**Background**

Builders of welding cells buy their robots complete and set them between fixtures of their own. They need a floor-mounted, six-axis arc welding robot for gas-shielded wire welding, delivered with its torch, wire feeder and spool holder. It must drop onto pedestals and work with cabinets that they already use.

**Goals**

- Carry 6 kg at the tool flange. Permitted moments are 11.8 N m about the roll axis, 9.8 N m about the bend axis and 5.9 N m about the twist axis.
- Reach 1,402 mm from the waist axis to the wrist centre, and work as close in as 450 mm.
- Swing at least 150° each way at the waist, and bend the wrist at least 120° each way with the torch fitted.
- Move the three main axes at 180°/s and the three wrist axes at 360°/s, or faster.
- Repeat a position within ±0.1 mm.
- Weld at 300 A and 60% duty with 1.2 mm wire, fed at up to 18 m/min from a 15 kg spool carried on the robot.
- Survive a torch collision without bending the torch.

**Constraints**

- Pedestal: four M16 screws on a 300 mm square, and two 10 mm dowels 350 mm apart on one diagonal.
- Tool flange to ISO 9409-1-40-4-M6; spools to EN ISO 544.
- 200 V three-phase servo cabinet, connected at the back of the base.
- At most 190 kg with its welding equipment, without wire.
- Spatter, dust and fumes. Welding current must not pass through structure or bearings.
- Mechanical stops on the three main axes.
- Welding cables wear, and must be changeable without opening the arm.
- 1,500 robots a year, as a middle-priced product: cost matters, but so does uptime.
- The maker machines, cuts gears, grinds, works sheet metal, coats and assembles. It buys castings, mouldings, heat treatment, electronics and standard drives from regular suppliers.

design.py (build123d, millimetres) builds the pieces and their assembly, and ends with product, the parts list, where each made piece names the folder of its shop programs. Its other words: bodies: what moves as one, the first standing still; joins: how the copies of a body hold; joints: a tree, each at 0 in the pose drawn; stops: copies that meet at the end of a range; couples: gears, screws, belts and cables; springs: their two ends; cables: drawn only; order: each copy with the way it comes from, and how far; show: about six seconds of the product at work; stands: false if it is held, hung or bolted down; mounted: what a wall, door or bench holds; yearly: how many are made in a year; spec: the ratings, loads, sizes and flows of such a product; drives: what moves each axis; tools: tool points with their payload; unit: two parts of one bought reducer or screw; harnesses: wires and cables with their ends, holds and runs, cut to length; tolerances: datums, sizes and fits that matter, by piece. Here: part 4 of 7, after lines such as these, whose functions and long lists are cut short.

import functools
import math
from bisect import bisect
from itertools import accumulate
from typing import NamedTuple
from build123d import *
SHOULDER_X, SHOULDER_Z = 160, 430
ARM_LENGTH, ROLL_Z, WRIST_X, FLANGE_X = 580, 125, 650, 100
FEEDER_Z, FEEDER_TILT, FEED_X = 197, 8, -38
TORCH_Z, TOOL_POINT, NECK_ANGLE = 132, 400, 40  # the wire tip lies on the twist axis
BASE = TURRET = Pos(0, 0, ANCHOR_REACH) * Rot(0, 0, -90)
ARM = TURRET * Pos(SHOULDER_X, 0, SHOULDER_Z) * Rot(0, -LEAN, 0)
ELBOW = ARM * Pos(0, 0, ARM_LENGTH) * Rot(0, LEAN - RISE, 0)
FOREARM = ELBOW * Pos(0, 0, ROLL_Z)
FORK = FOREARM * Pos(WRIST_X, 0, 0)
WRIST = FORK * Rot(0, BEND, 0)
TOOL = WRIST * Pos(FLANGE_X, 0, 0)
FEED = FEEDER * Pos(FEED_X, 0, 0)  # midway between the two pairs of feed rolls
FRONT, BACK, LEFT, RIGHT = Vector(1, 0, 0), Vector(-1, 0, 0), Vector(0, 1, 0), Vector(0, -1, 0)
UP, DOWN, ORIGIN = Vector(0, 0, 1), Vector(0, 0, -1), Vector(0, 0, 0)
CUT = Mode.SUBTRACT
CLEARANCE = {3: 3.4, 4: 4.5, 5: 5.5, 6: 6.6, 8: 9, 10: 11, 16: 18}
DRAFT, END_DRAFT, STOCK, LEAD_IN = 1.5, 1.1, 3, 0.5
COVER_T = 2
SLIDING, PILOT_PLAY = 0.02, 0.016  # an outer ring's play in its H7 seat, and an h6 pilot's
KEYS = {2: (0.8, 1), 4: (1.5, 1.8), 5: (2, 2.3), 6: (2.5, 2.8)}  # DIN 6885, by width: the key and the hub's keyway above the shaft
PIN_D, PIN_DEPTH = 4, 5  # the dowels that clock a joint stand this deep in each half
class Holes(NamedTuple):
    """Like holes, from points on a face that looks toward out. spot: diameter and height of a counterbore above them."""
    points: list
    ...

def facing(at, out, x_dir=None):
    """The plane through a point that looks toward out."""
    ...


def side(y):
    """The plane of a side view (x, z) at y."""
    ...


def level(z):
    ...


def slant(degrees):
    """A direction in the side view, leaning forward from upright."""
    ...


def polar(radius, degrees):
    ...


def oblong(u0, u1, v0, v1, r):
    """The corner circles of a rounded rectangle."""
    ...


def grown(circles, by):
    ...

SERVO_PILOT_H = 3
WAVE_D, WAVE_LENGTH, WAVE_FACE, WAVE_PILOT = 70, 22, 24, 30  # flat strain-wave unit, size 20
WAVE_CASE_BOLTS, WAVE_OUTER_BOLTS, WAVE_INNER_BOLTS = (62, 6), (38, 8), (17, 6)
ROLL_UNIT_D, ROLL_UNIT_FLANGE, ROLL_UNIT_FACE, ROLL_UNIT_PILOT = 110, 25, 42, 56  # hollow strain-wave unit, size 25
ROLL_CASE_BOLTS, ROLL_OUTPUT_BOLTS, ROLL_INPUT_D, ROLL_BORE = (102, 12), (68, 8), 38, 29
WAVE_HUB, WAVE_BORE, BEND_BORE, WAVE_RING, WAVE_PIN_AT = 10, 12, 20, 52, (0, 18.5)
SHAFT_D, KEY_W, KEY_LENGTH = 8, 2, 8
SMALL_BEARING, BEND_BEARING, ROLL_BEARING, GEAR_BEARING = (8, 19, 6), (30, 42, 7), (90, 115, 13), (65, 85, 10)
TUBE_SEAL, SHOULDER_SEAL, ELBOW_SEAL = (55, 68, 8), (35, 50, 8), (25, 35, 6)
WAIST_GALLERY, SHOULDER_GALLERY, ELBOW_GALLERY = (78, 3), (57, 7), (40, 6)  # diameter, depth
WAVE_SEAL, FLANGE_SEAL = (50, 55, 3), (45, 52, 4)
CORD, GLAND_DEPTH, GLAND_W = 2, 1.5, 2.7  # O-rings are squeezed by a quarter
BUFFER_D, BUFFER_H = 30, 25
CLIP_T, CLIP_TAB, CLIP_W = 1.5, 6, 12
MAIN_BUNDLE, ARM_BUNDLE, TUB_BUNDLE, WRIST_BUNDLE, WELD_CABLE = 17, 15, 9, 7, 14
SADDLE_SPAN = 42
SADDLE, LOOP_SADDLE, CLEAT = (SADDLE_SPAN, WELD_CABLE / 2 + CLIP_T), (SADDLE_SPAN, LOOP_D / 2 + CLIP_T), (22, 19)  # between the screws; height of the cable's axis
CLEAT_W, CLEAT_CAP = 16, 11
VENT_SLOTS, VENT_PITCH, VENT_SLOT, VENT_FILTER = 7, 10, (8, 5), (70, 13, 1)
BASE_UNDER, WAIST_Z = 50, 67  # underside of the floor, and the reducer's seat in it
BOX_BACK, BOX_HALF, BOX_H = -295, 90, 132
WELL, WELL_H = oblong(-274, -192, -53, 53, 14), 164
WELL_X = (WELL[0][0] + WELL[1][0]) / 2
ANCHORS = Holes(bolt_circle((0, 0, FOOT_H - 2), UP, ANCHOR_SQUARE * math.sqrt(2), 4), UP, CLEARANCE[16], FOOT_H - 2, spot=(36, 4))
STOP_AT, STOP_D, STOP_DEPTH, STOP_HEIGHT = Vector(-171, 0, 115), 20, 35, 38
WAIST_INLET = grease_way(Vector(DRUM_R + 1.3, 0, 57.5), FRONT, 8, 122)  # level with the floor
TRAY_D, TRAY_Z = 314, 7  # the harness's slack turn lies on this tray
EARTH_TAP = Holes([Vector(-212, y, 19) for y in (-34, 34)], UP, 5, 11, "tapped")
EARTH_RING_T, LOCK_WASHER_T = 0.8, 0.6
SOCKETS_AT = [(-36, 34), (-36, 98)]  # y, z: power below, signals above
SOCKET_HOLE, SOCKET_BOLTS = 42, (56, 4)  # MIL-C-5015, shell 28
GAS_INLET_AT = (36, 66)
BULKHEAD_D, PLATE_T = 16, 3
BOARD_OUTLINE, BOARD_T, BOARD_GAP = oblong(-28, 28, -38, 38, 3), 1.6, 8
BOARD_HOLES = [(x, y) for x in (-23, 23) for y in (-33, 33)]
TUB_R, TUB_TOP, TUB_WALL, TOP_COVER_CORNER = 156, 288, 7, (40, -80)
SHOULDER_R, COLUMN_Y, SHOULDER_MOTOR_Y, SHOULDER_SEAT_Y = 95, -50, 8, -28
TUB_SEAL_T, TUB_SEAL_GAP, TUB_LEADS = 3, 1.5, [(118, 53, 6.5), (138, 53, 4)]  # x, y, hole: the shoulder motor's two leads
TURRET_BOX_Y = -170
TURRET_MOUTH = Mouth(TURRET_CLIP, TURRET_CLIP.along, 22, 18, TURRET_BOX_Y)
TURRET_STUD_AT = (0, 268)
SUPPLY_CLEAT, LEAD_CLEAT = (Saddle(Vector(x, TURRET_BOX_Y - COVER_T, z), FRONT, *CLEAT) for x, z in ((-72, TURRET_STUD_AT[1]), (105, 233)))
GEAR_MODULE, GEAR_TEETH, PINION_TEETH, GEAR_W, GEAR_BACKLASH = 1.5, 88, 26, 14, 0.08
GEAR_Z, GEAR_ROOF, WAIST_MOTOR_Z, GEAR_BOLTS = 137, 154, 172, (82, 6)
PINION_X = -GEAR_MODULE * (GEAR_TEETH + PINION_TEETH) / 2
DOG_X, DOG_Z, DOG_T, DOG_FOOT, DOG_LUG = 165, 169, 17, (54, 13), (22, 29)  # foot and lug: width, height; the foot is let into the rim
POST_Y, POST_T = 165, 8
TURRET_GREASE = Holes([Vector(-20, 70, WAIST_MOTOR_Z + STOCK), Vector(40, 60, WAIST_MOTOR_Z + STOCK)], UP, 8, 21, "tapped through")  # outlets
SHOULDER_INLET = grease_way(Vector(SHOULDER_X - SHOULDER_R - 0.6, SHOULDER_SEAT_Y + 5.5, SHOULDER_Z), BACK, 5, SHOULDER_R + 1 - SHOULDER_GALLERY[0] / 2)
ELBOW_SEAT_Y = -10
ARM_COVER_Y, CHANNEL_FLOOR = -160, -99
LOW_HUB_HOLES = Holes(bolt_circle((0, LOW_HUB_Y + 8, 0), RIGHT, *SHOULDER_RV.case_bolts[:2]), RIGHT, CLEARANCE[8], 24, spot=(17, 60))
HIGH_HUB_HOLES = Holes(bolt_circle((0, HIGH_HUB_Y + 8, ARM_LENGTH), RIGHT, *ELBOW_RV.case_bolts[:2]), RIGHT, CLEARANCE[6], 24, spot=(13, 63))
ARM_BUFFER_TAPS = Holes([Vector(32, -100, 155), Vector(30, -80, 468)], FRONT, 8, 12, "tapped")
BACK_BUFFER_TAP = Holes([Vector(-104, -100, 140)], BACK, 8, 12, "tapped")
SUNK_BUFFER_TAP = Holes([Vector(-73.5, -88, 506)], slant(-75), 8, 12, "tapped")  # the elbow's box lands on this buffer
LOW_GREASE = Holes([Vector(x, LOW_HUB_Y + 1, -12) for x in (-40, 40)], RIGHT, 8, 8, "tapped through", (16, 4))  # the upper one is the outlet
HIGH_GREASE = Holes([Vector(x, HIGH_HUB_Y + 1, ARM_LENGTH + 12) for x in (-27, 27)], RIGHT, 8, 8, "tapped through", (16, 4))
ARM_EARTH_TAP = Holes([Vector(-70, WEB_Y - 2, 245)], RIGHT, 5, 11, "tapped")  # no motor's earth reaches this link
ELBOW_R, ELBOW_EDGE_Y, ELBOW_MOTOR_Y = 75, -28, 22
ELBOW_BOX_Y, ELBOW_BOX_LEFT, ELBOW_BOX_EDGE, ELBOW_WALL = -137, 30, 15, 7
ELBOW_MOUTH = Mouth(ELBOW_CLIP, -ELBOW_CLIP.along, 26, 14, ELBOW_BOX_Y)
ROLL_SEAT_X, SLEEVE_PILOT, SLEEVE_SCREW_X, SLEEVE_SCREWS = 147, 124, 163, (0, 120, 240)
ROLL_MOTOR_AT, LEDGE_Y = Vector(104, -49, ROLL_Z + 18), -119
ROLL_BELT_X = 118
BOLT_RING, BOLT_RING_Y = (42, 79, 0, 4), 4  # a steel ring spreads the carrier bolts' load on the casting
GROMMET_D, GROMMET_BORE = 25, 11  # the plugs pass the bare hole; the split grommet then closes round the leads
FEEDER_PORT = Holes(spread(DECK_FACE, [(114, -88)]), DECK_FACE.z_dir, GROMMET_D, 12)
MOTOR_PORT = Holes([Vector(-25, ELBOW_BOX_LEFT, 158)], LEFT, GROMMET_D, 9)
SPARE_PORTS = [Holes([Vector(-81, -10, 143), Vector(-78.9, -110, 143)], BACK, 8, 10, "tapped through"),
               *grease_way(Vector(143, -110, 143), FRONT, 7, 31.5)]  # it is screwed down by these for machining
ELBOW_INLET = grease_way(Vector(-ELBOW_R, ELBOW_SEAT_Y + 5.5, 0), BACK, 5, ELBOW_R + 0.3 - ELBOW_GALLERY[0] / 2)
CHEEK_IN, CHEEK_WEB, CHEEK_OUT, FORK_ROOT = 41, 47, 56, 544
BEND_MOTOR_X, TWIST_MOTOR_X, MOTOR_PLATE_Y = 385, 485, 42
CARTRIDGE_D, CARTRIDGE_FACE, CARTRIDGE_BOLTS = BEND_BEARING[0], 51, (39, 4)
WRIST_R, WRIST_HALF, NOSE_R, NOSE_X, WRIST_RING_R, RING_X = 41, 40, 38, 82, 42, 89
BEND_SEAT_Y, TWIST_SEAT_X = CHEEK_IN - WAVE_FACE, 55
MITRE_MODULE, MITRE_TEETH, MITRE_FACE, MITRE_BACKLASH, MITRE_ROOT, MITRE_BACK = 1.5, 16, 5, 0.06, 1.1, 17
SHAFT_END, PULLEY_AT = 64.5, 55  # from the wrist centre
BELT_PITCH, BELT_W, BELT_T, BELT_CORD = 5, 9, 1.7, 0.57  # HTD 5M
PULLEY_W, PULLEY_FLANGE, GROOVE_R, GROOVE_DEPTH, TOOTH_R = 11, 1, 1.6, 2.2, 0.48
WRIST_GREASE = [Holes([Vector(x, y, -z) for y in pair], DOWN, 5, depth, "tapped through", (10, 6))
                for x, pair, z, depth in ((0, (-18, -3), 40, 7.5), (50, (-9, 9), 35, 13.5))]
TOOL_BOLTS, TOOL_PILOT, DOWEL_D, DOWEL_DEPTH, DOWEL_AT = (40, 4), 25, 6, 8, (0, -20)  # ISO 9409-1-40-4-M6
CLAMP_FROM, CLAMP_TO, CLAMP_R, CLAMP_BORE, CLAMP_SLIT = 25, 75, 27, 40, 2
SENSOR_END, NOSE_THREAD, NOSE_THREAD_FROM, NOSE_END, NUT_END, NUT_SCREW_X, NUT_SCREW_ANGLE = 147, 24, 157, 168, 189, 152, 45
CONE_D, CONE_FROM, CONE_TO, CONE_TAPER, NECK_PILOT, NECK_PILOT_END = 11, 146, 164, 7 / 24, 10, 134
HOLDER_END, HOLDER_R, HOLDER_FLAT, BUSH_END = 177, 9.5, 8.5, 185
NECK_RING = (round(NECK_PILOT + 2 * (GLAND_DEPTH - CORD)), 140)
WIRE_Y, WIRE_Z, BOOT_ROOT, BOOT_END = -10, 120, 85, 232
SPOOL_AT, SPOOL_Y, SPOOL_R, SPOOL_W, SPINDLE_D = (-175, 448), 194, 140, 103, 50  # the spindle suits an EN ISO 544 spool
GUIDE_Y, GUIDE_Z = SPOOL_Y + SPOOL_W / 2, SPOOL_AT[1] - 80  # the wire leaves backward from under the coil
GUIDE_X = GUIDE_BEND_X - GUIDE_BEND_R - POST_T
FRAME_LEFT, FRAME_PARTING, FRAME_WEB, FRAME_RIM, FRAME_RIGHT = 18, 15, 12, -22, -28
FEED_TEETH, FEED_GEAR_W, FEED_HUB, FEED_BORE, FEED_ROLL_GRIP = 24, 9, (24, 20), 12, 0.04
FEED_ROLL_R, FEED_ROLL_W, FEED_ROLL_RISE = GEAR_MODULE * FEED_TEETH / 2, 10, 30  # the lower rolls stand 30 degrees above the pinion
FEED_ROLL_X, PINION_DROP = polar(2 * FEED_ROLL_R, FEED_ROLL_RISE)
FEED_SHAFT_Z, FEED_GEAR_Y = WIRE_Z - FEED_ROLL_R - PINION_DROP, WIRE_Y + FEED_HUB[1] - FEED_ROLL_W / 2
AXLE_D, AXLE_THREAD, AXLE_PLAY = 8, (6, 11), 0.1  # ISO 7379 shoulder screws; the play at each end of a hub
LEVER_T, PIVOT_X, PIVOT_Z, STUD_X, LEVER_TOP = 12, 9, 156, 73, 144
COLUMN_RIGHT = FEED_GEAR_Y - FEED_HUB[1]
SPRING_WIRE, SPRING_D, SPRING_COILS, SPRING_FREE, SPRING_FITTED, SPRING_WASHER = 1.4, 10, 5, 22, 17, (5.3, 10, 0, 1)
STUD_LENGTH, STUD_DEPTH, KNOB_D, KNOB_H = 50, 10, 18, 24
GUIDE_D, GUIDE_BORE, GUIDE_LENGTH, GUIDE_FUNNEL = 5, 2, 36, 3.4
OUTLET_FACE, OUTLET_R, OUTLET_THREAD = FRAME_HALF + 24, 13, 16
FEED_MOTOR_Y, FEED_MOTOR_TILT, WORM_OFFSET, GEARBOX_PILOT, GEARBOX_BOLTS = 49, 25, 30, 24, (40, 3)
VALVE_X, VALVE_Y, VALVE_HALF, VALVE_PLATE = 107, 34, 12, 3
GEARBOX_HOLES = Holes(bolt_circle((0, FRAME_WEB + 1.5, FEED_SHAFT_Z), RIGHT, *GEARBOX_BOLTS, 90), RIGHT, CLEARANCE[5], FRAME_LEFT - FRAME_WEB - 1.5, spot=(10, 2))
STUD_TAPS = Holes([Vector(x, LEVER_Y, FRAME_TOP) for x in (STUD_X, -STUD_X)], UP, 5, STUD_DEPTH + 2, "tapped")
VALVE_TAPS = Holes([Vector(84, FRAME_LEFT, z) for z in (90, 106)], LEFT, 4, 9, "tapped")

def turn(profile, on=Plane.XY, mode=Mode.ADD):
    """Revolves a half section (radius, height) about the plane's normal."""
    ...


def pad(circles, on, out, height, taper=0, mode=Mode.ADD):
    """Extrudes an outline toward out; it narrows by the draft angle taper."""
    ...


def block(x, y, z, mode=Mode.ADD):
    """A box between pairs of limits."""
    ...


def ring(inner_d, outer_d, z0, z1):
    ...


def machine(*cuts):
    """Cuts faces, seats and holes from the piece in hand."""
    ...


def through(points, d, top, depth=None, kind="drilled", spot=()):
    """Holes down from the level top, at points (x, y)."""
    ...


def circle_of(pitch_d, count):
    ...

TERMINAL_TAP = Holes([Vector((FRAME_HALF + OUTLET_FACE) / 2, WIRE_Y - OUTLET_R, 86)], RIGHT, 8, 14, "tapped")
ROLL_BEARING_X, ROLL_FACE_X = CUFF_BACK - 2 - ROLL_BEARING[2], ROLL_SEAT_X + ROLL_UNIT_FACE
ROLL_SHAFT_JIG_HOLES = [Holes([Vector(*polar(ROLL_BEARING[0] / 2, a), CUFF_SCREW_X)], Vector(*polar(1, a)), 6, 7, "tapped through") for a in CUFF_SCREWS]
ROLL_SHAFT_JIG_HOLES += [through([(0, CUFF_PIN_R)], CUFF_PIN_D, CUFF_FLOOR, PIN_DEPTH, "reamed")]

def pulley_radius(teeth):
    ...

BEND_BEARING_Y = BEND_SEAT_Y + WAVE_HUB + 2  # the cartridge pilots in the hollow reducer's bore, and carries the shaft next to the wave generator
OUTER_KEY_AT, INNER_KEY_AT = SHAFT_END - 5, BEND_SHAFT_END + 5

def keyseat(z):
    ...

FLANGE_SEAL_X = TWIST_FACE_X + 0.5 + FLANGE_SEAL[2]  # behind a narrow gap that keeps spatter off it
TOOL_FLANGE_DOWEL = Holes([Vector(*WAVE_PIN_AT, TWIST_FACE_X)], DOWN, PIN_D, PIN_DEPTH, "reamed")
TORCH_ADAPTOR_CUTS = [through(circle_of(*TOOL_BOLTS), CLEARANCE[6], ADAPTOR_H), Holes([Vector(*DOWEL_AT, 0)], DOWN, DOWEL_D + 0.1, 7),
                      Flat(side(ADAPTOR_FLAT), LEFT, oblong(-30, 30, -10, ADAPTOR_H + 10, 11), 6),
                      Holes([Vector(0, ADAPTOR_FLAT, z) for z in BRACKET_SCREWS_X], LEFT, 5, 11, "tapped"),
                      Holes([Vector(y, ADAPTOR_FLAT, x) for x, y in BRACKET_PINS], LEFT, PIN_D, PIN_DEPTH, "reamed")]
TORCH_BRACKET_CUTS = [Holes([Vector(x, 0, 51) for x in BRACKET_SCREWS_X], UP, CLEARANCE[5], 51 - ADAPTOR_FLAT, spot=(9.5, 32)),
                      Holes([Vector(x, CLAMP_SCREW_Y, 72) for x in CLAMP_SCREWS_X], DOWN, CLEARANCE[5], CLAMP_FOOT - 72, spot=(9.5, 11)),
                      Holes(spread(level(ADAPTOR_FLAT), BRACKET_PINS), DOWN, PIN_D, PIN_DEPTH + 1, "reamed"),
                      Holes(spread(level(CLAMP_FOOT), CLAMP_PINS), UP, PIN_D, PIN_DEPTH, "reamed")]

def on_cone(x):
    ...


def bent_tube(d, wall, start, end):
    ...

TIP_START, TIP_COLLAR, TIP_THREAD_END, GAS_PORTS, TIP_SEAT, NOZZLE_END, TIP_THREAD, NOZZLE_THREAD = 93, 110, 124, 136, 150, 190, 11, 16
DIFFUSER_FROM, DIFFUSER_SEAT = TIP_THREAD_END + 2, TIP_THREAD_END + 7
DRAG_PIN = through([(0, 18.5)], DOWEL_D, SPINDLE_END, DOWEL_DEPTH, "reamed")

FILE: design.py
def make_hexagon(across_flats, bore, height, insert=0):
    with BuildPart() as nut:
        with BuildSketch():
            RegularPolygon(across_flats / 2, 6, major_radius=False)
            Circle(bore / 2, mode=CUT)
        extrude(amount=height)
        if insert:
            turn([(bore / 2, height), (0.47 * across_flats, height), (0.47 * across_flats, height + insert, 0.4 * insert), (bore / 2, height + insert)])
    return nut.part


def make_round(profile):
    with BuildPart() as piece:
        turn(profile)
    return piece.part


def make_inner_ring(bore, outside, width):
    return make_round(ring(bore, bore + 0.32 * (outside - bore), 0, width))


def make_outer_ring(bore, outside, width):
    return make_round(ring(bore + 0.32 * (outside - bore) + 0.1, outside, 0, width))


def make_o_ring(bore):
    with BuildPart() as seal:
        Torus((bore + CORD) / 2, CORD / 2)
    return seal.part


def gland(bore, z):
    """Cuts an O-ring's groove round the spigot in hand."""
    turn(ring(bore, bore + 2 * CORD, z - GLAND_W / 2, z + GLAND_W / 2), mode=CUT)


def make_lip_seal(bore, outside, width):
    """As sold: the lip is under the shaft's size, the rim over the bore's."""
    t = min((outside - bore) / 13, 1)
    r, rim = bore / 2 - 0.4 * t, outside / 2 + 0.1
    return make_round([(r + t, 0), (rim, 0), (rim, width), (rim - 1.5 * t, width), (rim - 1.5 * t, 2 * t), (r + 2.5 * t, 2 * t), (r + 2.5 * t, width - t),
                       (r, width - t), (r, width - 3 * t)])


def make_key():
    seat = keyseat(0)
    with BuildPart() as key:
        pad(seat.circles, seat.on, seat.out, KEY_W)
    return key.part


def make_buffer():
    return make_round([(0, -10), (4, -10), (4, 0), (BUFFER_D / 2, 0), (BUFFER_D / 2 - 1, BUFFER_H, 4), (0, BUFFER_H)])


def make_screw_plug(d):
    with BuildPart() as plug:
        turn([(0, -6), (d / 2, -6), (d / 2, 0), (d / 2 + 2, 0), (d / 2 + 2, 3, 0.5), (0, 3)])
        with BuildSketch(level(3)):
            RegularPolygon(d / 4, 6, major_radius=False)
        extrude(amount=-d / 2, mode=CUT)
    return plug.part


def make_grommet():
    return make_round([(GROMMET_BORE / 2, -6), (GROMMET_D / 2, -6), (GROMMET_D / 2, 0), (GROMMET_D / 2 + 3, 0), (GROMMET_D / 2 + 3, 3, 1.5), (GROMMET_BORE / 2, 3, 1.5)])


BULKHEAD_IN, BULKHEAD_OUT, STUD = -19, 10, 18


def make_bulkhead(bore, stud):
    """A feed-through with a hexagon outside; stud: the length of an M8 terminal on it."""
    with BuildPart() as fitting:
        with BuildSketch():
            RegularPolygon(11, 6, major_radius=False)
        extrude(amount=BULKHEAD_OUT)
        turn(ring(0, BULKHEAD_D, BULKHEAD_IN, 0))
        if stud:
            turn(ring(0, 8, 0, BULKHEAD_OUT + stud))
        else:
            turn(ring(0, bore, BULKHEAD_IN, BULKHEAD_OUT), mode=CUT)
    return fitting.part


LUG_T, LUG_END, TERMINAL_WASHER = 3, Vector(19, 0, 24), (8.4, 18, 0, 2)
STRAIGHT_LUG_END = Vector(40, 0, 9)


def make_straight_lug():
    with BuildPart() as lug:
        pad([(0, 0, 9), (20, 0, 5)], Plane.XY, UP, LUG_T)
        turn(ring(0, 19, 14, STRAIGHT_LUG_END.X), facing((0, 0, STRAIGHT_LUG_END.Z), FRONT))
        machine(through([(0, 0)], 8.4, LUG_T))
    return lug.part


def make_cable_lug():
    with BuildPart() as lug:
        pad([(0, 0, 9), (LUG_END.X, 0, 9.5)], Plane.XY, UP, LUG_T)
        turn(ring(0, 18, 0, LUG_END.Z), facing((LUG_END.X, 0, 0), UP))
        machine(through([(0, 0)], 8.4, LUG_T))
    return lug.part


CONNECTOR_BACK = -12


def make_base_connector(key_angle):
    """Socket and plug; the rib marks the key that lets only its own plug in."""
    with BuildPart() as connector:
        turn([(0, CONNECTOR_BACK), (20.5, CONNECTOR_BACK), (20.5, 3), (22, 3), (22, 12), (24.5, 12), (24.5, 30, 1), (21, 30), (21, 62), (24, 62), (24, 76, 2), (0, 76)])
        pad(oblong(-25.5, 25.5, -25.5, 25.5, 4), Plane.XY, UP, 3)
        pad([(*polar(21, key_angle), 1.5), (*polar(22.5, key_angle), 1.5)], level(3), UP, 8)
        machine(through(circle_of(*SOCKET_BOLTS), CLEARANCE[3], 3))
    return connector.part


def make_clip(d):
    loop = d / 2 + CLIP_T
    with BuildPart() as clip:
        with BuildSketch(Plane.YZ):
            with Locations((-5, 0)):
                Rectangle(loop + CLIP_TAB + 5, CLIP_T, align=Align.MIN)
            with Locations((loop + CLIP_TAB, loop)):
                Circle(loop - 0.1)
                Circle(d / 2, mode=CUT)
        extrude(amount=CLIP_W / 2, both=True)
        machine(through([(0, 0)], CLEARANCE[5], CLIP_T))
    return clip.part


def make_saddle(d):
    """Open underneath, it is pressed over the cable once that is laid."""
    span, height = SADDLE_SPAN, d / 2 + CLIP_T
    with BuildPart() as saddle:
        with BuildSketch(Plane.YZ):
            Rectangle(span + 12, CLIP_T, align=(Align.CENTER, Align.MIN))
            Rectangle(2 * height, height, align=(Align.CENTER, Align.MIN))
            with Locations((0, height)):
                Circle(height)
                Circle(d / 2, mode=CUT)
            Rectangle(d - 2, 2 * height, mode=CUT)
        extrude(amount=CLIP_W / 2, both=True)
        machine(through([(0, -span / 2), (0, span / 2)], CLEARANCE[5], CLIP_T))
    return saddle.part


def make_cleat_half(z0, z1):
    span, height = CLEAT
    with BuildPart() as half:
        pad(oblong(-CLEAT_W / 2, CLEAT_W / 2, -span / 2 - 6, span / 2 + 6, 3), level(z0), UP, z1 - z0)
        turn(ring(0, WELD_CABLE, -CLEAT_W, CLEAT_W), facing((0, 0, height), FRONT), CUT)
        machine(through([(0, -span / 2), (0, span / 2)], CLEARANCE[4], z1))
    return half.part


def make_vent_filter():
    length, width, thickness = VENT_FILTER
    with BuildPart() as strip:
        pad(oblong(-length / 2, length / 2, -width / 2, width / 2, 2), Plane.XY, DOWN, thickness)
    return strip.part


def make_servo(servo):
    """The stator housing, with brake, encoder and both sockets."""
    half, (cap_d, cap_l), (x, y, z), apart = servo.square / 2, servo.cap, servo.socket, abs(servo.spacing)
    with BuildPart() as motor:
        pad(oblong(-half, half, -half, half, servo.bolt), Plane.XY, DOWN, servo.length - cap_l)
        with BuildSketch(level(-servo.flange)):
            with PolarLocations(servo.bolt_circle / 2 + 2 * servo.bolt, 4, 45):
                Circle(3.1 * servo.bolt)
        extrude(amount=-servo.length, mode=CUT)
        turn([(0, -servo.length), (cap_d / 2 - 1, -servo.length, 3), (cap_d / 2, cap_l - servo.length), (0, cap_l - servo.length)], facing(ORIGIN, UP, BACK))
        turn([(0, 0), (servo.pilot / 2 - 0.02, 0), (servo.pilot / 2 - 0.02, SERVO_PILOT_H - LEAD_IN),
              (servo.pilot / 2 - LEAD_IN, SERVO_PILOT_H), (0, SERVO_PILOT_H)])
        block((x - 12, x), (y - 0.9 * apart, y + 0.9 * apart), (z - apart / 2 + 2, z + apart / 2 - 2))
        turn([(0, 4), *((r + 0.05, h) for r, h in rotor_section(servo, 0.5)), (0, -0.7 * servo.length - 0.5)], mode=CUT)
        machine(Holes(circle_of(servo.bolt_circle, 4), UP, CLEARANCE[servo.bolt], servo.flange))
    return motor.part


def rotor_section(servo, play=0):
    r, magnets = servo.shaft[0] / 2, 0.25 * servo.square
    return [(r, 4), (r, play - 0.15 * servo.length), (magnets, play - 0.15 * servo.length), (magnets, -0.55 * servo.length - play),
            (r, -0.55 * servo.length - play), (r, -0.7 * servo.length - play)]


def make_rotor(servo):
    d, length, key = servo.shaft
    with BuildPart() as rotor:
        turn([(0, length), (d / 2 - LEAD_IN, length), (d / 2, length - LEAD_IN), *rotor_section(servo)[1:], (0, -0.7 * servo.length)], facing(ORIGIN, UP, LEFT))
        block((0, d / 2 + KEYS[key][0]), (-key / 2, key / 2), (max(length - 24, 10), length - 2))
        if d > SHAFT_D:
            machine(through([(0, 0)], 6, length, 14, "tapped"))
    return rotor.part


def make_cycloid_case(unit, tapped):
    """The pin ring, with the cycloid discs that roll in it."""
    r, (start, end) = unit.carrier_d / 2 + 0.05, unit.flange
    with BuildPart() as case:
        turn([(r, 6), (unit.case_d / 2, 6), (unit.case_d / 2, start), (unit.flange_d / 2, start), (unit.flange_d / 2, end), (unit.case_d / 2 - 0.02, end),
              (unit.case_d / 2 - 0.02, unit.length - 1), (unit.case_d / 2 - 1, unit.length), (r, unit.length), (r, unit.length - 6),
              (unit.bore / 2, unit.length - 6), (unit.bore / 2, end), (r + 5, end), (r + 5, start), (r, start)])
        gland(*unit.spigot_ring)
        circle, count, thread = unit.case_bolts
        machine(through(circle_of(circle, count), thread if tapped else CLEARANCE[thread], end, end - start))
    return case.part


def make_cycloid_carrier(unit):
    """The output carrier, with the main bearings' inner rings."""
    r, (start, end) = unit.carrier_d / 2 - 0.02, unit.flange
    with BuildPart() as carrier:
        turn([(unit.bore / 2, 0), (r - LEAD_IN, 0), (r, LEAD_IN), (r, start + 0.05), (r + 5, start + 0.05), (r + 5, end - 0.05), (unit.bore / 2, end - 0.05)])
        turn(ring(unit.face_ring, unit.face_ring + 2 * GLAND_W, 0, GLAND_DEPTH), mode=CUT)
        circle, count, thread = unit.carrier_bolts
        machine(Holes(circle_of(circle, count), DOWN, thread, 2 * thread, "tapped"))
    return carrier.part


def make_input_gear(servo, seal, start, end):
    """The reducer's input gear, keyed on the motor's shaft, with 20 degree lead-ins for the lip seal; heights from the motor's flange"""
    d, length, key = servo.shaft
    r = seal[0] / 2
    with BuildPart() as gear:
        turn([(d / 2 + 1, start), (r - 1.5, start), (r, start + 4), (r, end - 4), (r - 1.5, end), (5.5, end), (5.5, length + 20), (3.3, length + 20),
              (3.3, length), (d / 2, length), (d / 2, start + 1)], facing(ORIGIN, UP, LEFT))
        block((0, d / 2 + KEYS[key][1]), (-key / 2, key / 2), (start, length), CUT)
    return gear.part


def make_waist_input():
    """The hollow input sleeve, with the flange for the centre gear"""
    r = GEAR_BEARING[0] / 2
    with BuildPart() as sleeve:
        turn([(28.5, 100), (r + 0.95, 100), (r + 0.95, GEAR_Z - 6), (48, GEAR_Z - 6), (48, GEAR_Z), (r + 0.48, GEAR_Z), (r + 0.48, GEAR_ROOF), (r, GEAR_ROOF),
              (r, GEAR_ROOF + 9), (r - LEAD_IN, GEAR_ROOF + 9.5), (28.5, GEAR_ROOF + 9.5)])
        machine(through(circle_of(*GEAR_BOLTS), 5, GEAR_Z, 6))
    return sleeve.part


def make_roll_case():
    with BuildPart() as case:
        turn([(ROLL_INPUT_D / 2 + 0.05, 0), (ROLL_UNIT_D / 2 - LEAD_IN, 0), *(((ROLL_UNIT_D - PILOT_PLAY) / 2, z) for z in (LEAD_IN, ROLL_UNIT_FLANGE)),
              (42.55, ROLL_UNIT_FLANGE), (42.55, 20), (45, 20), (45, 8), (ROLL_INPUT_D / 2 + 0.05, 8)])
        machine(through(circle_of(*ROLL_CASE_BOLTS), CLEARANCE[4], ROLL_UNIT_FLANGE))
    return case.part


ROLL_OUTPUT_TAPS = through(circle_of(*ROLL_OUTPUT_BOLTS), 4, ROLL_UNIT_FACE, 9, "tapped")


def make_roll_output():
    with BuildPart() as output:
        turn([(31, 8.05), (44.95, 8.05), (44.95, 19.95), (42.5, 19.95), (42.5, ROLL_UNIT_FACE), (ROLL_UNIT_PILOT / 2, ROLL_UNIT_FACE),
              (ROLL_UNIT_PILOT / 2, ROLL_UNIT_FACE - 3), (ROLL_INPUT_D / 2 + 0.05, ROLL_UNIT_FACE - 3), (ROLL_INPUT_D / 2 + 0.05, 28), (31, 28)])
        machine(ROLL_OUTPUT_TAPS)
    return output.part


def make_roll_generator():
    r, start = ROLL_INPUT_D / 2, ROLL_BELT_X - 2 - ROLL_SEAT_X
    with BuildPart() as generator:
        turn([(ROLL_BORE / 2, start), (r, start), (r, 8.5), (30.9, 8.5), (30.9, 27.5), (r, 27.5), (r, 38), (ROLL_BORE / 2, 38)], facing(ORIGIN, UP, LEFT))
        block((r - 1, r + KEYS[KEY_W][0]), (-KEY_W / 2, KEY_W / 2), (start + 1, start + 15))
    return generator.part


WAVE_CASE_HOLES = through(circle_of(*WAVE_CASE_BOLTS), CLEARANCE[3], WAVE_LENGTH - 3, spot=(6, 3))
WAVE_TAPS = [through(circle_of(*WAVE_OUTER_BOLTS), 4, WAVE_FACE, 8, "tapped"), through(circle_of(*WAVE_INNER_BOLTS), 4, WAVE_LENGTH, 8, "tapped")]


WAVE_SEAL_Z = WAVE_LENGTH - 0.3


def make_wave_case():
    with BuildPart() as case:
        turn([(25.05, 0), (WAVE_D / 2 - LEAD_IN, 0), (WAVE_D / 2 - 0.02, LEAD_IN), (WAVE_D / 2 - 0.02, WAVE_LENGTH), (25.05, WAVE_LENGTH),
              (25.05, 18), (27.05, 16), (25.05, 14)])
        turn(ring(0, WAVE_SEAL[1], WAVE_SEAL_Z - WAVE_SEAL[2], WAVE_LENGTH), mode=CUT)
        turn(ring(WAVE_RING, WAVE_RING + 2 * GLAND_W, 0, GLAND_DEPTH), mode=CUT)
        machine(WAVE_CASE_HOLES)
    return case.part


def make_wave_output(bore):
    """The flexible cup with the crossed roller bearing's inner ring. The hollow type has no inner bolts."""
    with BuildPart() as output:
        turn([(24.3, 0.5), (25, 0.5), (25, 14), (27, 16), (25, 18), (25, WAVE_FACE), (WAVE_PILOT / 2, WAVE_FACE), (WAVE_PILOT / 2, WAVE_LENGTH),
              (bore / 2, WAVE_LENGTH), (bore / 2, WAVE_HUB + 0.5), (24.3, WAVE_HUB + 0.5)])
        if bore == BEND_BORE:
            machine(WAVE_TAPS[0])
        else:
            machine(*WAVE_TAPS, through([WAVE_PIN_AT], PIN_D, WAVE_FACE, PIN_DEPTH + 1))
    return output.part


def make_wave_generator():
    with BuildPart() as generator:
        turn([(SHAFT_D / 2, 0), (8, 0), (8, 1), (24.25, 1), (24.25, 8), (8, 8), (8, WAVE_HUB), (SHAFT_D / 2, WAVE_HUB)], facing(ORIGIN, UP, LEFT))
        block((0, SHAFT_D / 2 + KEYS[KEY_W][1]), (-KEY_W / 2, KEY_W / 2), (0, WAVE_HUB), CUT)
    return generator.part


def make_belt(teeth, other_teeth, centres):
    wheels = [(0, 0, pulley_radius(teeth)), (centres, 0, pulley_radius(other_teeth))]
    with BuildPart() as belt:
        pad(grown(wheels, BELT_T), Plane.XY, UP, BELT_W)
        pad(wheels, Plane.XY, UP, BELT_W, mode=CUT)
    return belt.part


SENSOR_LEAD = Vector(0, -28.5, 128)


def make_shock_sensor():
    """The current runs through an insulated brass core; the threaded nose round its socket is dead, and a flat in it clocks the neck."""
    r, nose, pilot = CLAMP_BORE / 2, NOSE_THREAD / 2, NECK_PILOT / 2
    with BuildPart() as sensor:
        turn([(8, CLAMP_FROM), (r, CLAMP_FROM), (r, CLAMP_TO), (29, CLAMP_TO, 1), (29, 106, 2), (25, 110), (25, 114), (28.5, 118, 2), (28.5, 136, 5),
              (24, SENSOR_END, 2), (nose, SENSOR_END), (nose, NOSE_END - 1), (nose - 1, NOSE_END), (HOLDER_R + 0.1, NOSE_END), (HOLDER_R + 0.1, CONE_TO),
              on_cone(CONE_TO), on_cone(CONE_FROM - 1), (pilot, CONE_FROM - 1), (pilot, NECK_PILOT_END - 1), (3, NECK_PILOT_END - 1),
              (3, CLAMP_FROM + 16), (8, CLAMP_FROM + 16)], facing(ORIGIN, UP, BACK))
        gland(*NECK_RING)
        block((HOLDER_FLAT + 0.01, HOLDER_R + 0.2), (-5, 5), (CONE_TO, NOSE_END))
    return sensor.part


def make_nozzle_insulator():
    """It covers the tip body back to the neck's collar."""
    return make_round([(7.7, TIP_START), (10, TIP_START), (10, TIP_COLLAR + 4), (NOZZLE_THREAD / 2, TIP_COLLAR + 4), (NOZZLE_THREAD / 2, DIFFUSER_FROM - 1),
                       (7.4, DIFFUSER_FROM), (TIP_THREAD / 2, DIFFUSER_FROM), (TIP_THREAD / 2, TIP_COLLAR + 3), (TIP_THREAD / 2 + 0.2, TIP_COLLAR + 3),
                       (TIP_THREAD / 2 + 0.2, TIP_COLLAR), (7.7, TIP_COLLAR)])


def make_gas_diffuser():
    """It spreads the gas, and keeps spatter from bridging tip body and nozzle"""
    with BuildPart() as diffuser:
        turn([(4.6, DIFFUSER_FROM), (7.4, DIFFUSER_FROM), (7.4, DIFFUSER_SEAT - 0.1), (6, DIFFUSER_SEAT - 0.1), (6, TIP_SEAT), (4.6, TIP_SEAT),
              (4.6, GAS_PORTS + 2.5), (5.1, GAS_PORTS + 2), (5.1, GAS_PORTS - 2), (4.6, GAS_PORTS - 2.5)])
        machine(*(Holes([Vector(*polar(6, a), GAS_PORTS)], Vector(*polar(1, a)), 2, 2) for a in range(30, 360, 60)))
    return diffuser.part


TORCH_END, SLEEVE_SOCKET, BOOT_SOCKET, BOOT_GAS = -20, Vector(-15.5, 0, -7), Vector(-22.5, 0, 30), Vector(0, -22.3, 60)
BOOT_SEAT = FEED_X + OUTLET_FACE - BOOT_ROOT


def make_wire_liner():
    """Shut in between cable nut and contact tip, it leads the wire through the neck; the gas flows round it"""
    return bent_tube(3.8, 1, CLAMP_FROM + 14.2, TIP_SEAT - 8)


def make_torch_cable_nut():
    with BuildPart() as nut:
        turn([(3, 5), (12, 5, 1), (12, CLAMP_FROM, 1), (8, CLAMP_FROM), (8, CLAMP_FROM + 14), (0, CLAMP_FROM + 14), (0, CLAMP_FROM + 13), (3, CLAMP_FROM + 5)])
        with BuildSketch(level(CLAMP_FROM)):
            SlotOverall(9, 2)  # wire and gas
        extrude(amount=14, mode=CUT)
    return nut.part


def make_torch_cable_sleeve():
    return make_round([(3, TORCH_END), (13, TORCH_END), (15.5, TORCH_END + 6, 6), (15.5, 1, 3), (12, 5), (3, 5)])


def make_torch_cable_boot():
    """Its power pin screws into the torch socket, and its guide nose reaches to the front rolls."""
    length, nose, pin = BOOT_END - BOOT_ROOT, FEED_X + 2 * FEED_ROLL_X - GUIDE_LENGTH / 2 - BOOT_ROOT, BOOT_SEAT - 20
    return make_round([(GUIDE_BORE / 2, nose), (2, nose), (2.4, nose + 2), (2.4, pin), (OUTLET_THREAD / 2, pin), (OUTLET_THREAD / 2, BOOT_SEAT), (12, BOOT_SEAT), (12, 0),
                       (19, 0, 2), (23, 14, 10), (22, 70, 60), (17, 105, 60), (17, length, 2), (3, length), (3, 0), (GUIDE_BORE / 2, 0)])


FEED_SOCKETS = [Vector(38, y, 44) for y in (35, 58)]  # motor, encoder
GEARBOX_TAPS = Holes([Vector(p.X, FRAME_LEFT, p.Z) for p in GEARBOX_HOLES.points], RIGHT, 5, 13, "tapped")
GEARBOX_FACE = facing((0, FRAME_LEFT, FEED_SHAFT_Z), LEFT)
WORM_AXIS = facing(Vector(0, FEED_MOTOR_Y, FEED_SHAFT_Z) + slant(-FEED_MOTOR_TILT) * WORM_OFFSET, slant(90 - FEED_MOTOR_TILT))


def feed_shaft_section(play=0):
    """The output shaft with its worm wheel, from the gearbox's face."""
    r, tip = FEED_BORE / 2 - 0.01 + play, COLUMN_RIGHT - FRAME_LEFT
    return [(0, tip), (r - LEAD_IN, tip), (r, tip + LEAD_IN), (r, 26 - play), (22 + play, 26 - play), (22 + play, 38 + play), (0, 38 + play)]


def make_feed_gearbox():
    with BuildPart() as gearbox:
        turn([(0, -3), (GEARBOX_PILOT / 2 - 0.03, -3), (GEARBOX_PILOT / 2 - 0.03, 0), (27, 0), (27, 16), (33, 19, 2), (33, 49, 6), (14, 52), (13, 57, 2), (0, 57)], GEARBOX_FACE)
        turn([(0, -32), (14, -32, 4), (17, 18), (29, 34, 4), (29, 42), (0, 42)], WORM_AXIS)
        pad(oblong(8, FEED_SOCKETS[0].X, 34, 70, 5), side(24), LEFT, 44)
        turn(feed_shaft_section(0.05), GEARBOX_FACE, CUT)
        machine(GEARBOX_TAPS)
    return gearbox.part


def make_feed_motor():
    with BuildPart() as motor:
        turn([(0, 42), (30, 42, 2), (30, 112), (33, 112, 2), (33, 152, 18), (0, 152)], WORM_AXIS)
    return motor.part


def make_feed_shaft():
    with BuildPart() as shaft:
        turn(feed_shaft_section(), GEARBOX_FACE)
        block((FEED_BORE / 2 - 1, FEED_BORE), (COLUMN_RIGHT, FEED_GEAR_Y - FEED_GEAR_W), (FEED_SHAFT_Z - 6, FEED_SHAFT_Z + 6), CUT)
    return shaft.part


VALVE_INLET, VALVE_OUTLET = (Vector(VALVE_X + VALVE_HALF + 8, VALVE_Y, z) for z in (60, 73))
VALVE_SOCKET = Vector(VALVE_X + 14, VALVE_Y, 98)


def make_gas_valve():
    with BuildPart() as valve:
        pad(oblong(78, VALVE_X + VALVE_HALF, 64, 112, 5), side(FRAME_LEFT), LEFT, VALVE_PLATE)
        pad(oblong(VALVE_X - VALVE_HALF, VALVE_X + VALVE_HALF, FRAME_LEFT + 1, VALVE_Y + VALVE_HALF, 2), level(54), UP, 26)
        for port in (VALVE_INLET, VALVE_OUTLET):
            turn(ring(4, 11, -9, 0), facing(port, FRONT))
        machine(VALVE_TAPS._replace(out=RIGHT, d=CLEARANCE[4], depth=VALVE_PLATE, kind="drilled"))
    return valve.part


def make_valve_coil():
    with BuildPart() as coil:
        turn([(0, 80), (13, 80), (13, 110, 4), (0, 110)], facing((VALVE_X + 1, VALVE_Y + 0.5, 0), UP))
    return coil.part


def make_shoulder_screw(length):
    """ISO 7379; its origin is on the face that the shoulder seats on."""
    (d, reach), r, top = AXLE_THREAD, AXLE_D / 2 - 0.02, length + 2 * AXLE_PLAY
    with BuildPart() as screw:
        turn([(0, -reach), (d / 2 - 0.6, -reach), (d / 2, 0.6 - reach), (d / 2, 0), (r, 0), (r, top), (6.5, top), (6.5, top + 5), (6, top + 5.5), (0, top + 5.5)])
        with BuildSketch(level(top + 5.5)):
            RegularPolygon(2, 6, major_radius=False)
        extrude(amount=-3.3, mode=CUT)
    return screw.part


def make_pressure_knob():
    with BuildPart() as knob:
        turn([(2.5, 0), (7, 0), (7, 6), (KNOB_D / 2, 9), (KNOB_D / 2, KNOB_H, 3), (0, KNOB_H), (0, KNOB_H - 6), (2.5, KNOB_H - 6)])
        with BuildSketch(level(7)):
            with PolarLocations(KNOB_D / 2 + 1, 10, 18):
                Circle(2)
        extrude(amount=KNOB_H, mode=CUT)
    return knob.part


COUPLING_LENGTH = 26


def make_conduit_coupling():
    return make_round([(GUIDE_BORE / 2, -7), (4, -7), (4, 0), (8, 0), (8, COUPLING_LENGTH, 1), (3, COUPLING_LENGTH), (GUIDE_BORE / 2, 10)])


def make_spool():
    bore, w = SPINDLE_D / 2 + 0.25, SPOOL_W
    return make_round([(bore, 0), (SPOOL_R, 0), (SPOOL_R, 5), (80, 5), (80, w - 5), (SPOOL_R, w - 5), (SPOOL_R, w), (74, w), (74, w - 30), (40, w - 30), (40, w), (bore, w)])


# ================================================================ places
def at(point, out=UP, x_dir=None):
    return facing(point, out, x_dir).location


def on(body, frame, *places):
    """Copies on one body, placed in a link's frame."""
    return [(body, frame * place) for place in places or [Pos()]]


def heads(*holes, lift=0):
    """Places over holes, lifted by the thickness that a screw clamps."""
    return [at(point + h.out * lift, h.out) for h in holes for point in h.points]


def servo_screws(servo):
    return heads(Holes(circle_of(servo.bolt_circle, 4), DOWN, 0, 0), lift=servo.flange)


CONNECTOR_PLATE = BASE * Plane.YZ.offset(BOX_BACK - PLATE_T).location
BOARD = BASE * at((WELL_X, 0, WELL_H - BOARD_GAP), DOWN)
WAIST_UNIT, WAIST_MOTOR = BASE * Pos(0, 0, WAIST_Z), TURRET * at((PINION_X, 0, WAIST_MOTOR_Z), DOWN, LEFT)
PINION_PLACE = TURRET * Pos(PINION_X, 0, GEAR_Z - 1) * Rot(0, 0, 180 / PINION_TEETH)
SHOULDER_UNIT = TURRET * at((SHOULDER_X, SHOULDER_SEAT_Y, SHOULDER_Z), RIGHT)
SHOULDER_MOTOR = TURRET * at((SHOULDER_X, SHOULDER_MOTOR_Y, SHOULDER_Z), RIGHT, DOWN)
ELBOW_MOTOR = ELBOW * at((0, ELBOW_MOTOR_Y, 0), RIGHT, UP)
ROLL_AXIS, ROLL_MOTOR = FOREARM * at(ORIGIN, FRONT), ELBOW * at(ROLL_MOTOR_AT, FRONT, RIGHT)
ROLL_UNIT = ROLL_AXIS * Pos(0, 0, ROLL_SEAT_X)
ROLL_OFFSET = Vector(0, ROLL_MOTOR_AT.Y, ROLL_MOTOR_AT.Z - ROLL_Z)

BEND_MOTOR, TWIST_MOTOR = FOREARM * at((BEND_MOTOR_X, MOTOR_PLATE_Y, 0), LEFT, BACK), FOREARM * at((TWIST_MOTOR_X, -MOTOR_PLATE_Y, 0), RIGHT, BACK)
BEND_AXIS, CROSS_AXIS, TWIST_AXIS = FORK * at(ORIGIN, LEFT), FORK * at(ORIGIN, RIGHT), WRIST * at(ORIGIN, FRONT)
CROSS_SHAFT, TWIST_SHAFT = WRIST * at(ORIGIN, RIGHT), TWIST_AXIS * Rot(0, 0, 180 / MITRE_TEETH)
BEND_CASE, TWIST_CASE = WRIST * at((0, BEND_SEAT_Y, 0), LEFT), TWIST_AXIS * Pos(0, 0, TWIST_SEAT_X)
ADAPTOR, TORCH = TOOL * at(ORIGIN, FRONT), TOOL * at((0, 0, TORCH_Z), FRONT)
SPOOL = TURRET * at((SPOOL_AT[0], 0, SPOOL_AT[1]), LEFT)
DOG = TURRET * at((DOG_X, 0, DOG_Z), DOWN)
BELT_AT = PULLEY_AT + PULLEY_FLANGE + 0.3
MOTOR_PULLEY = at((0, 0, BELT_AT + BELT_W + PULLEY_FLANGE + 0.3 - MOTOR_PLATE_Y), DOWN)
SOCKETS = [CONNECTOR_PLATE * at((*p, 0), DOWN) for p in SOCKETS_AT]
TERMINAL = TURRET * at((TURRET_STUD_AT[0], TURRET_BOX_Y - COVER_T, TURRET_STUD_AT[1]), RIGHT)
SUPPLY_LUG, FEEDER_LUG = TERMINAL * at(UP * BULKHEAD_OUT, UP, BACK), FEED * at(TERMINAL_TAP.points[0], RIGHT, DOWN)
TURRET_LUG = TERMINAL * Pos(0, 0, BULKHEAD_OUT + LUG_T) * Rot(0, 0, -30)
GAS_INLET = CONNECTOR_PLATE * at((*GAS_INLET_AT, 0), DOWN)
WIRE_GUIDE = TURRET * at((GUIDE_X, GUIDE_Y, GUIDE_Z), BACK)
CARTRIDGE_SEATS = [Pos(0, 0, MITRE_BACK), Pos(0, 0, CARTRIDGE_FACE - SMALL_BEARING[2])]
BEND_SEATS = [Pos(0, 0, BEND_BEARING_Y), CARTRIDGE_SEATS[1]]
FEED_PINION = FEED * at((0, FEED_GEAR_Y, FEED_SHAFT_Z), RIGHT)
# The lower rolls, half a tooth on from the pinion, then the upper ones
FEED_ROLLS = [(f"{name} {which} roll", FEED * at((x, FEED_GEAR_Y, WIRE_Z + z), RIGHT) * Rot(0, 0, turned))
              for which, z, turned in (("lower", -FEED_ROLL_R, 180 / FEED_TEETH), ("upper", FEED_ROLL_R, 0)) for name, x in (("front", FEED_ROLL_X), ("rear", -FEED_ROLL_X))]
LEVERS = [("front lever", 1), ("rear lever", -1)]
SPRING_SEATS = [FEED * Pos(p.X, p.Y, LEVER_TOP + SPRING_WASHER[3]) for p in STUD_TAPS.points]

PLACES = {
    "Base": on("base", BASE),
    "Connector plate": on("base", CONNECTOR_PLATE),
    "Base connector": on("base", SOCKETS[0]),
    "Signal connector": on("base", SOCKETS[1]),
    "Base tray": on("base", BASE, at((0, 0, TRAY_Z), DOWN)),
    "Stop pin": on("base", BASE, Pos(STOP_AT)),
    "Stop sleeve": on("base", BASE, Pos(STOP_AT)),
    "Anchor washer": on("base", BASE, *heads(ANCHORS)),
    "Inlet plug": on("base", BASE, *heads(WAIST_INLET[0])) + on("turret", TURRET, *heads(SHOULDER_INLET[0])) + on("elbow", ELBOW, *heads(ELBOW_INLET[0]), *heads(SPARE_PORTS[1], lift=-1.5)),
    "Welding terminal": on("turret", TERMINAL),
    "Cable lug": on("elbow", FEEDER_LUG),
    "Straight lug": on("turret", Pos(), TURRET_LUG, SUPPLY_LUG),
    "Terminal washer": on("turret", TURRET_LUG, Pos(0, 0, LUG_T)) + on("elbow", FEEDER_LUG, Pos(0, 0, LUG_T)),
    "Cleat base": on("turret", TURRET, SUPPLY_CLEAT.place, LEAD_CLEAT.place),
    "Cleat cap": on("turret", TURRET, SUPPLY_CLEAT.place, LEAD_CLEAT.place),
    "Gas inlet": on("base", GAS_INLET),
    "Wire guide": on("turret", WIRE_GUIDE),
    "Bulkhead nut": [(body, place * at(DOWN * wall, DOWN)) for (body, place), wall in zip(
        on("base", GAS_INLET) + on("turret", Pos(), TERMINAL, WIRE_GUIDE), (PLATE_T, COVER_T, POST_T))],
    "Battery lid": on("base", BASE, Pos(0, 0, WELL_H)),
    "Battery board": on("base", BOARD),
    "Board spacer": on("base", BOARD, *(Pos(x, y, -BOARD_GAP) for x, y in BOARD_HOLES)),
    "Cable tube": on("base", BASE),
    "Earth lock washer": on("base", BASE, *heads(EARTH_TAP, lift=EARTH_RING_T)) + on("lower arm", ARM, *heads(ARM_EARTH_TAP, lift=EARTH_RING_T)),
    "Buffer": on("lower arm", ARM, *heads(ARM_BUFFER_TAPS, BACK_BUFFER_TAP, SUNK_BUFFER_TAP)),
    "Waist reducer carrier": on("base", WAIST_UNIT),
    "Waist reducer case": on("turret", WAIST_UNIT),
    "Waist reducer input": on("waist input", TURRET),
    "Centre gear": on("waist input", TURRET, Pos(0, 0, GEAR_Z)),
    "Gear bearing inner": on("waist input", TURRET, Pos(0, 0, GEAR_ROOF)),
    "Gear bearing outer": on("turret", TURRET, Pos(0, 0, GEAR_ROOF)),
    "Tube seal": on("turret", TURRET, at((0, 0, WAIST_MOTOR_Z + 2), DOWN)),
    "Turret": on("turret", TURRET),
    "Stop dog": on("turret", DOG),
    "Waist motor": on("turret", WAIST_MOTOR),
    "Waist rotor": on("waist rotor", PINION_PLACE, at((0, 0, WAIST_MOTOR_Z - GEAR_Z + 1), DOWN)),
    "Waist pinion": on("waist rotor", PINION_PLACE),
    "Turret top cover": on("turret", TURRET, Pos(0, 0, TUB_TOP)),
    "Tub seal": on("turret", TURRET, Pos(0, 0, TUB_TOP - TUB_SEAL_T)),
    "Turret mouth seal": on("turret", TURRET, TURRET_MOUTH.plane(TURRET_MOUTH.start).location),
    "Elbow mouth seal": on("elbow", ELBOW, ELBOW_MOUTH.plane(ELBOW_MOUTH.start).location),
    "Turret side cover": on("turret", TURRET, side(TURRET_BOX_Y).location),
    "Screw plug": on("turret", TURRET, *heads(TURRET_GREASE)) + on("lower arm", ARM, *heads(LOW_GREASE, HIGH_GREASE)) + on("elbow", ELBOW, *heads(SPARE_PORTS[0])),
    "Shoulder seal": on("turret", SHOULDER_UNIT, Pos(0, 0, -SHOULDER_SEAL[2] - SHOULDER_GALLERY[1])),
    "Shoulder reducer carrier": on("turret", SHOULDER_UNIT),
    "Shoulder reducer case": on("lower arm", ARM, at((0, SHOULDER_SEAT_Y, 0), RIGHT)),
    "Shoulder reducer input": on("shoulder rotor", SHOULDER_MOTOR),
    "Shoulder motor": on("turret", SHOULDER_MOTOR),
    "Shoulder rotor": on("shoulder rotor", SHOULDER_MOTOR),
    "Lower arm": on("lower arm", ARM),
    "Arm cover": on("lower arm", ARM, side(ARM_COVER_Y).location),
    "Shoulder washer": on("lower arm", ARM, *heads(LOW_HUB_HOLES)),
    "Elbow washer": on("lower arm", ARM, *heads(HIGH_HUB_HOLES)),
    "Bolt ring": on("elbow", ELBOW, at((0, BOLT_RING_Y, 0), LEFT)),
    "Elbow reducer case": on("lower arm", ARM, at((0, ELBOW_SEAT_Y, ARM_LENGTH), RIGHT)),
    "Elbow reducer carrier": on("elbow", ELBOW, at((0, ELBOW_SEAT_Y, 0), RIGHT)),
    "Elbow reducer input": on("elbow rotor", ELBOW_MOTOR),
    "Elbow seal": on("elbow", ELBOW, at((0, ELBOW_SEAT_Y + ELBOW_SEAL[2] + ELBOW_GALLERY[1], 0), RIGHT)),
    "Elbow housing": on("elbow", ELBOW),
    "Elbow motor": on("elbow", ELBOW_MOTOR),
    "Elbow rotor": on("elbow rotor", ELBOW_MOTOR),
    "Elbow cover": on("elbow", ELBOW, side(ELBOW_BOX_Y).location),
    "Grommet": on("elbow", ELBOW, *heads(MOTOR_PORT, FEEDER_PORT)),
    "Roll reducer case": on("elbow", ROLL_UNIT),
    "Roll reducer output": on("forearm", ROLL_UNIT),
    "Roll wave generator": on("roll input", ROLL_UNIT),
    "Roll input pulley": on("roll input", ROLL_AXIS, at((0, 0, ROLL_BELT_X + BELT_W + PULLEY_FLANGE + 0.3), DOWN)),
    "Roll motor pulley": on("roll rotor", ROLL_MOTOR, Pos(0, 0, ROLL_BELT_X - PULLEY_FLANGE - 0.3 - ROLL_MOTOR_AT.X)),
    "Roll belt": on("elbow", FOREARM, at((ROLL_BELT_X, 0, 0), FRONT, ROLL_OFFSET)),
    "Roll motor bracket": on("elbow", ROLL_MOTOR),
    "Roll motor": on("elbow", ROLL_MOTOR),
    "Roll rotor": on("roll rotor", ROLL_MOTOR),
    "Wrist motor": on("forearm", Pos(), BEND_MOTOR, TWIST_MOTOR),
    "Wrist rotor": on("bend rotor", BEND_MOTOR) + on("twist rotor", TWIST_MOTOR),
    "Roll shaft": on("forearm", ROLL_AXIS),
    "Wire guard": on("forearm", ROLL_AXIS),
    "Roll sleeve": on("elbow", ROLL_AXIS),
    "Roll bearing inner": on("forearm", ROLL_AXIS, Pos(0, 0, ROLL_BEARING_X)),
    "Roll bearing outer": on("elbow", ROLL_AXIS, Pos(0, 0, ROLL_BEARING_X)),
    "Forearm": on("forearm", FOREARM),
    "Forearm cover": on("forearm", FOREARM, at(LEFT * CHEEK_OUT, LEFT), at(RIGHT * CHEEK_OUT, RIGHT)),
    "Wrist motor plate": on("forearm", Pos(), BEND_MOTOR, TWIST_MOTOR),
    "Wrist motor pulley": on("bend rotor", BEND_MOTOR, MOTOR_PULLEY) + on("twist rotor", TWIST_MOTOR, MOTOR_PULLEY),
    "Wrist pulley": on("bend input", BEND_AXIS, Pos(0, 0, PULLEY_AT)) + on("cross shaft", CROSS_SHAFT, Pos(0, 0, PULLEY_AT)),
    "Bend belt": on("forearm", FOREARM, at((BEND_MOTOR_X, BELT_AT, 0), LEFT)),
    "Twist belt": on("forearm", FOREARM, at((TWIST_MOTOR_X, -BELT_AT, 0), RIGHT)),
    "Bend cartridge": on("forearm", BEND_AXIS),
    "Bend shaft": on("bend input", BEND_AXIS),
    "Mitre cartridge": on("forearm", CROSS_AXIS) + on("wrist", TWIST_AXIS),
    "Mitre gear": on("cross shaft", CROSS_SHAFT) + on("twist input", TWIST_SHAFT),
    "Nose bearing inner": on("bend input", BEND_AXIS, BEND_SEATS[0]),
    "Nose bearing outer": on("forearm", BEND_AXIS, BEND_SEATS[0]),
    "Shaft bearing inner": on("bend input", BEND_AXIS, BEND_SEATS[1]) + on("cross shaft", CROSS_AXIS, *CARTRIDGE_SEATS) + on("twist input", TWIST_AXIS, *CARTRIDGE_SEATS),
    "Shaft bearing outer": on("forearm", BEND_AXIS, BEND_SEATS[1]) + on("forearm", CROSS_AXIS, *CARTRIDGE_SEATS) + on("wrist", TWIST_AXIS, *CARTRIDGE_SEATS),
    "Shaft spacer": on("bend input", BEND_AXIS) + on("cross shaft", CROSS_AXIS) + on("twist input", TWIST_AXIS),
    "Mitre spacer": on("cross shaft", CROSS_AXIS) + on("twist input", TWIST_AXIS),
    "Bend spacer": on("bend input", BEND_AXIS),
    "Mitre shim": on("forearm", CROSS_AXIS, Pos(0, 0, CHEEK_WEB)) + on("wrist", TWIST_AXIS, Pos(0, 0, CHEEK_WEB)),
    "Shaft key": on("cross shaft", CROSS_SHAFT, Pos(0, 0, OUTER_KEY_AT)) + on("twist input", TWIST_SHAFT, Pos(0, 0, OUTER_KEY_AT))
    + on("bend input", BEND_AXIS, Pos(0, 0, OUTER_KEY_AT), Pos(0, 0, INNER_KEY_AT)),
    "End washer": on("bend input", BEND_AXIS, at((0, 0, BEND_SEAT_Y), DOWN)) + on("twist input", TWIST_CASE, Pos(0, 0, WAVE_HUB)),
    "Wrist body": on("wrist", WRIST),
    "Bend bearing inner": on("forearm", CROSS_AXIS, Pos(0, 0, WRIST_HALF - 8)),
    "Bend bearing outer": on("wrist", CROSS_AXIS, Pos(0, 0, WRIST_HALF - 8)),
    "Bend reducer case": on("wrist", BEND_CASE),
    "Wrist reducer case": on("wrist", TWIST_CASE),
    "Bend reducer seal": on("wrist", BEND_CASE, at(UP * WAVE_SEAL_Z, DOWN)),
    "Wrist reducer seal": on("wrist", TWIST_CASE, at(UP * WAVE_SEAL_Z, DOWN)),
    "Bend reducer output": on("forearm", BEND_AXIS, Pos(0, 0, BEND_SEAT_Y)),
    "Wrist reducer output": on("tool", TWIST_CASE),
    "Sealing cap": on("tool", TWIST_CASE, Pos(0, 0, WAVE_LENGTH - 4)),
    "Flange seal": on("wrist", TWIST_AXIS, at(UP * FLANGE_SEAL_X, DOWN)),
    "Wrist plug": on("wrist", WRIST, *heads(*WRIST_GREASE)),
    "Bend wave generator": on("bend input", BEND_AXIS, Pos(0, 0, BEND_SEAT_Y)),
    "Wrist wave generator": on("twist input", TWIST_SHAFT, Pos(0, 0, TWIST_SEAT_X)),
    "Wrist ring": on("wrist", TWIST_AXIS),
    "Tool flange": on("tool", TWIST_AXIS),
    "Dowel": on("tool", ADAPTOR, Pos(*DOWEL_AT, -DOWEL_DEPTH)) + on("turret", SPOOL, *heads(DRAG_PIN, lift=-DOWEL_DEPTH)),
    "Joint dowel": on("tool", TWIST_AXIS, *heads(TOOL_FLANGE_DOWEL, lift=-PIN_DEPTH)) + on("tool", ADAPTOR, *heads(TORCH_ADAPTOR_CUTS[-1], lift=-PIN_DEPTH))
    + on("tool", TOOL, *heads(TORCH_BRACKET_CUTS[-1], lift=-PIN_DEPTH)),
    "Cuff dowel": on("forearm", ROLL_AXIS, *heads(ROLL_SHAFT_JIG_HOLES[-1], lift=-PIN_DEPTH)),
    "Torch adaptor": on("tool", ADAPTOR),
    "Torch bracket": on("tool", TOOL),
    "Torch clamp": on("tool", TOOL),
    "Shock sensor": on("tool", TORCH),
    "Wire liner": on("tool", TOOL),
    "Neck holder": on("tool", TORCH),
    "Torch neck": on("tool", TOOL),
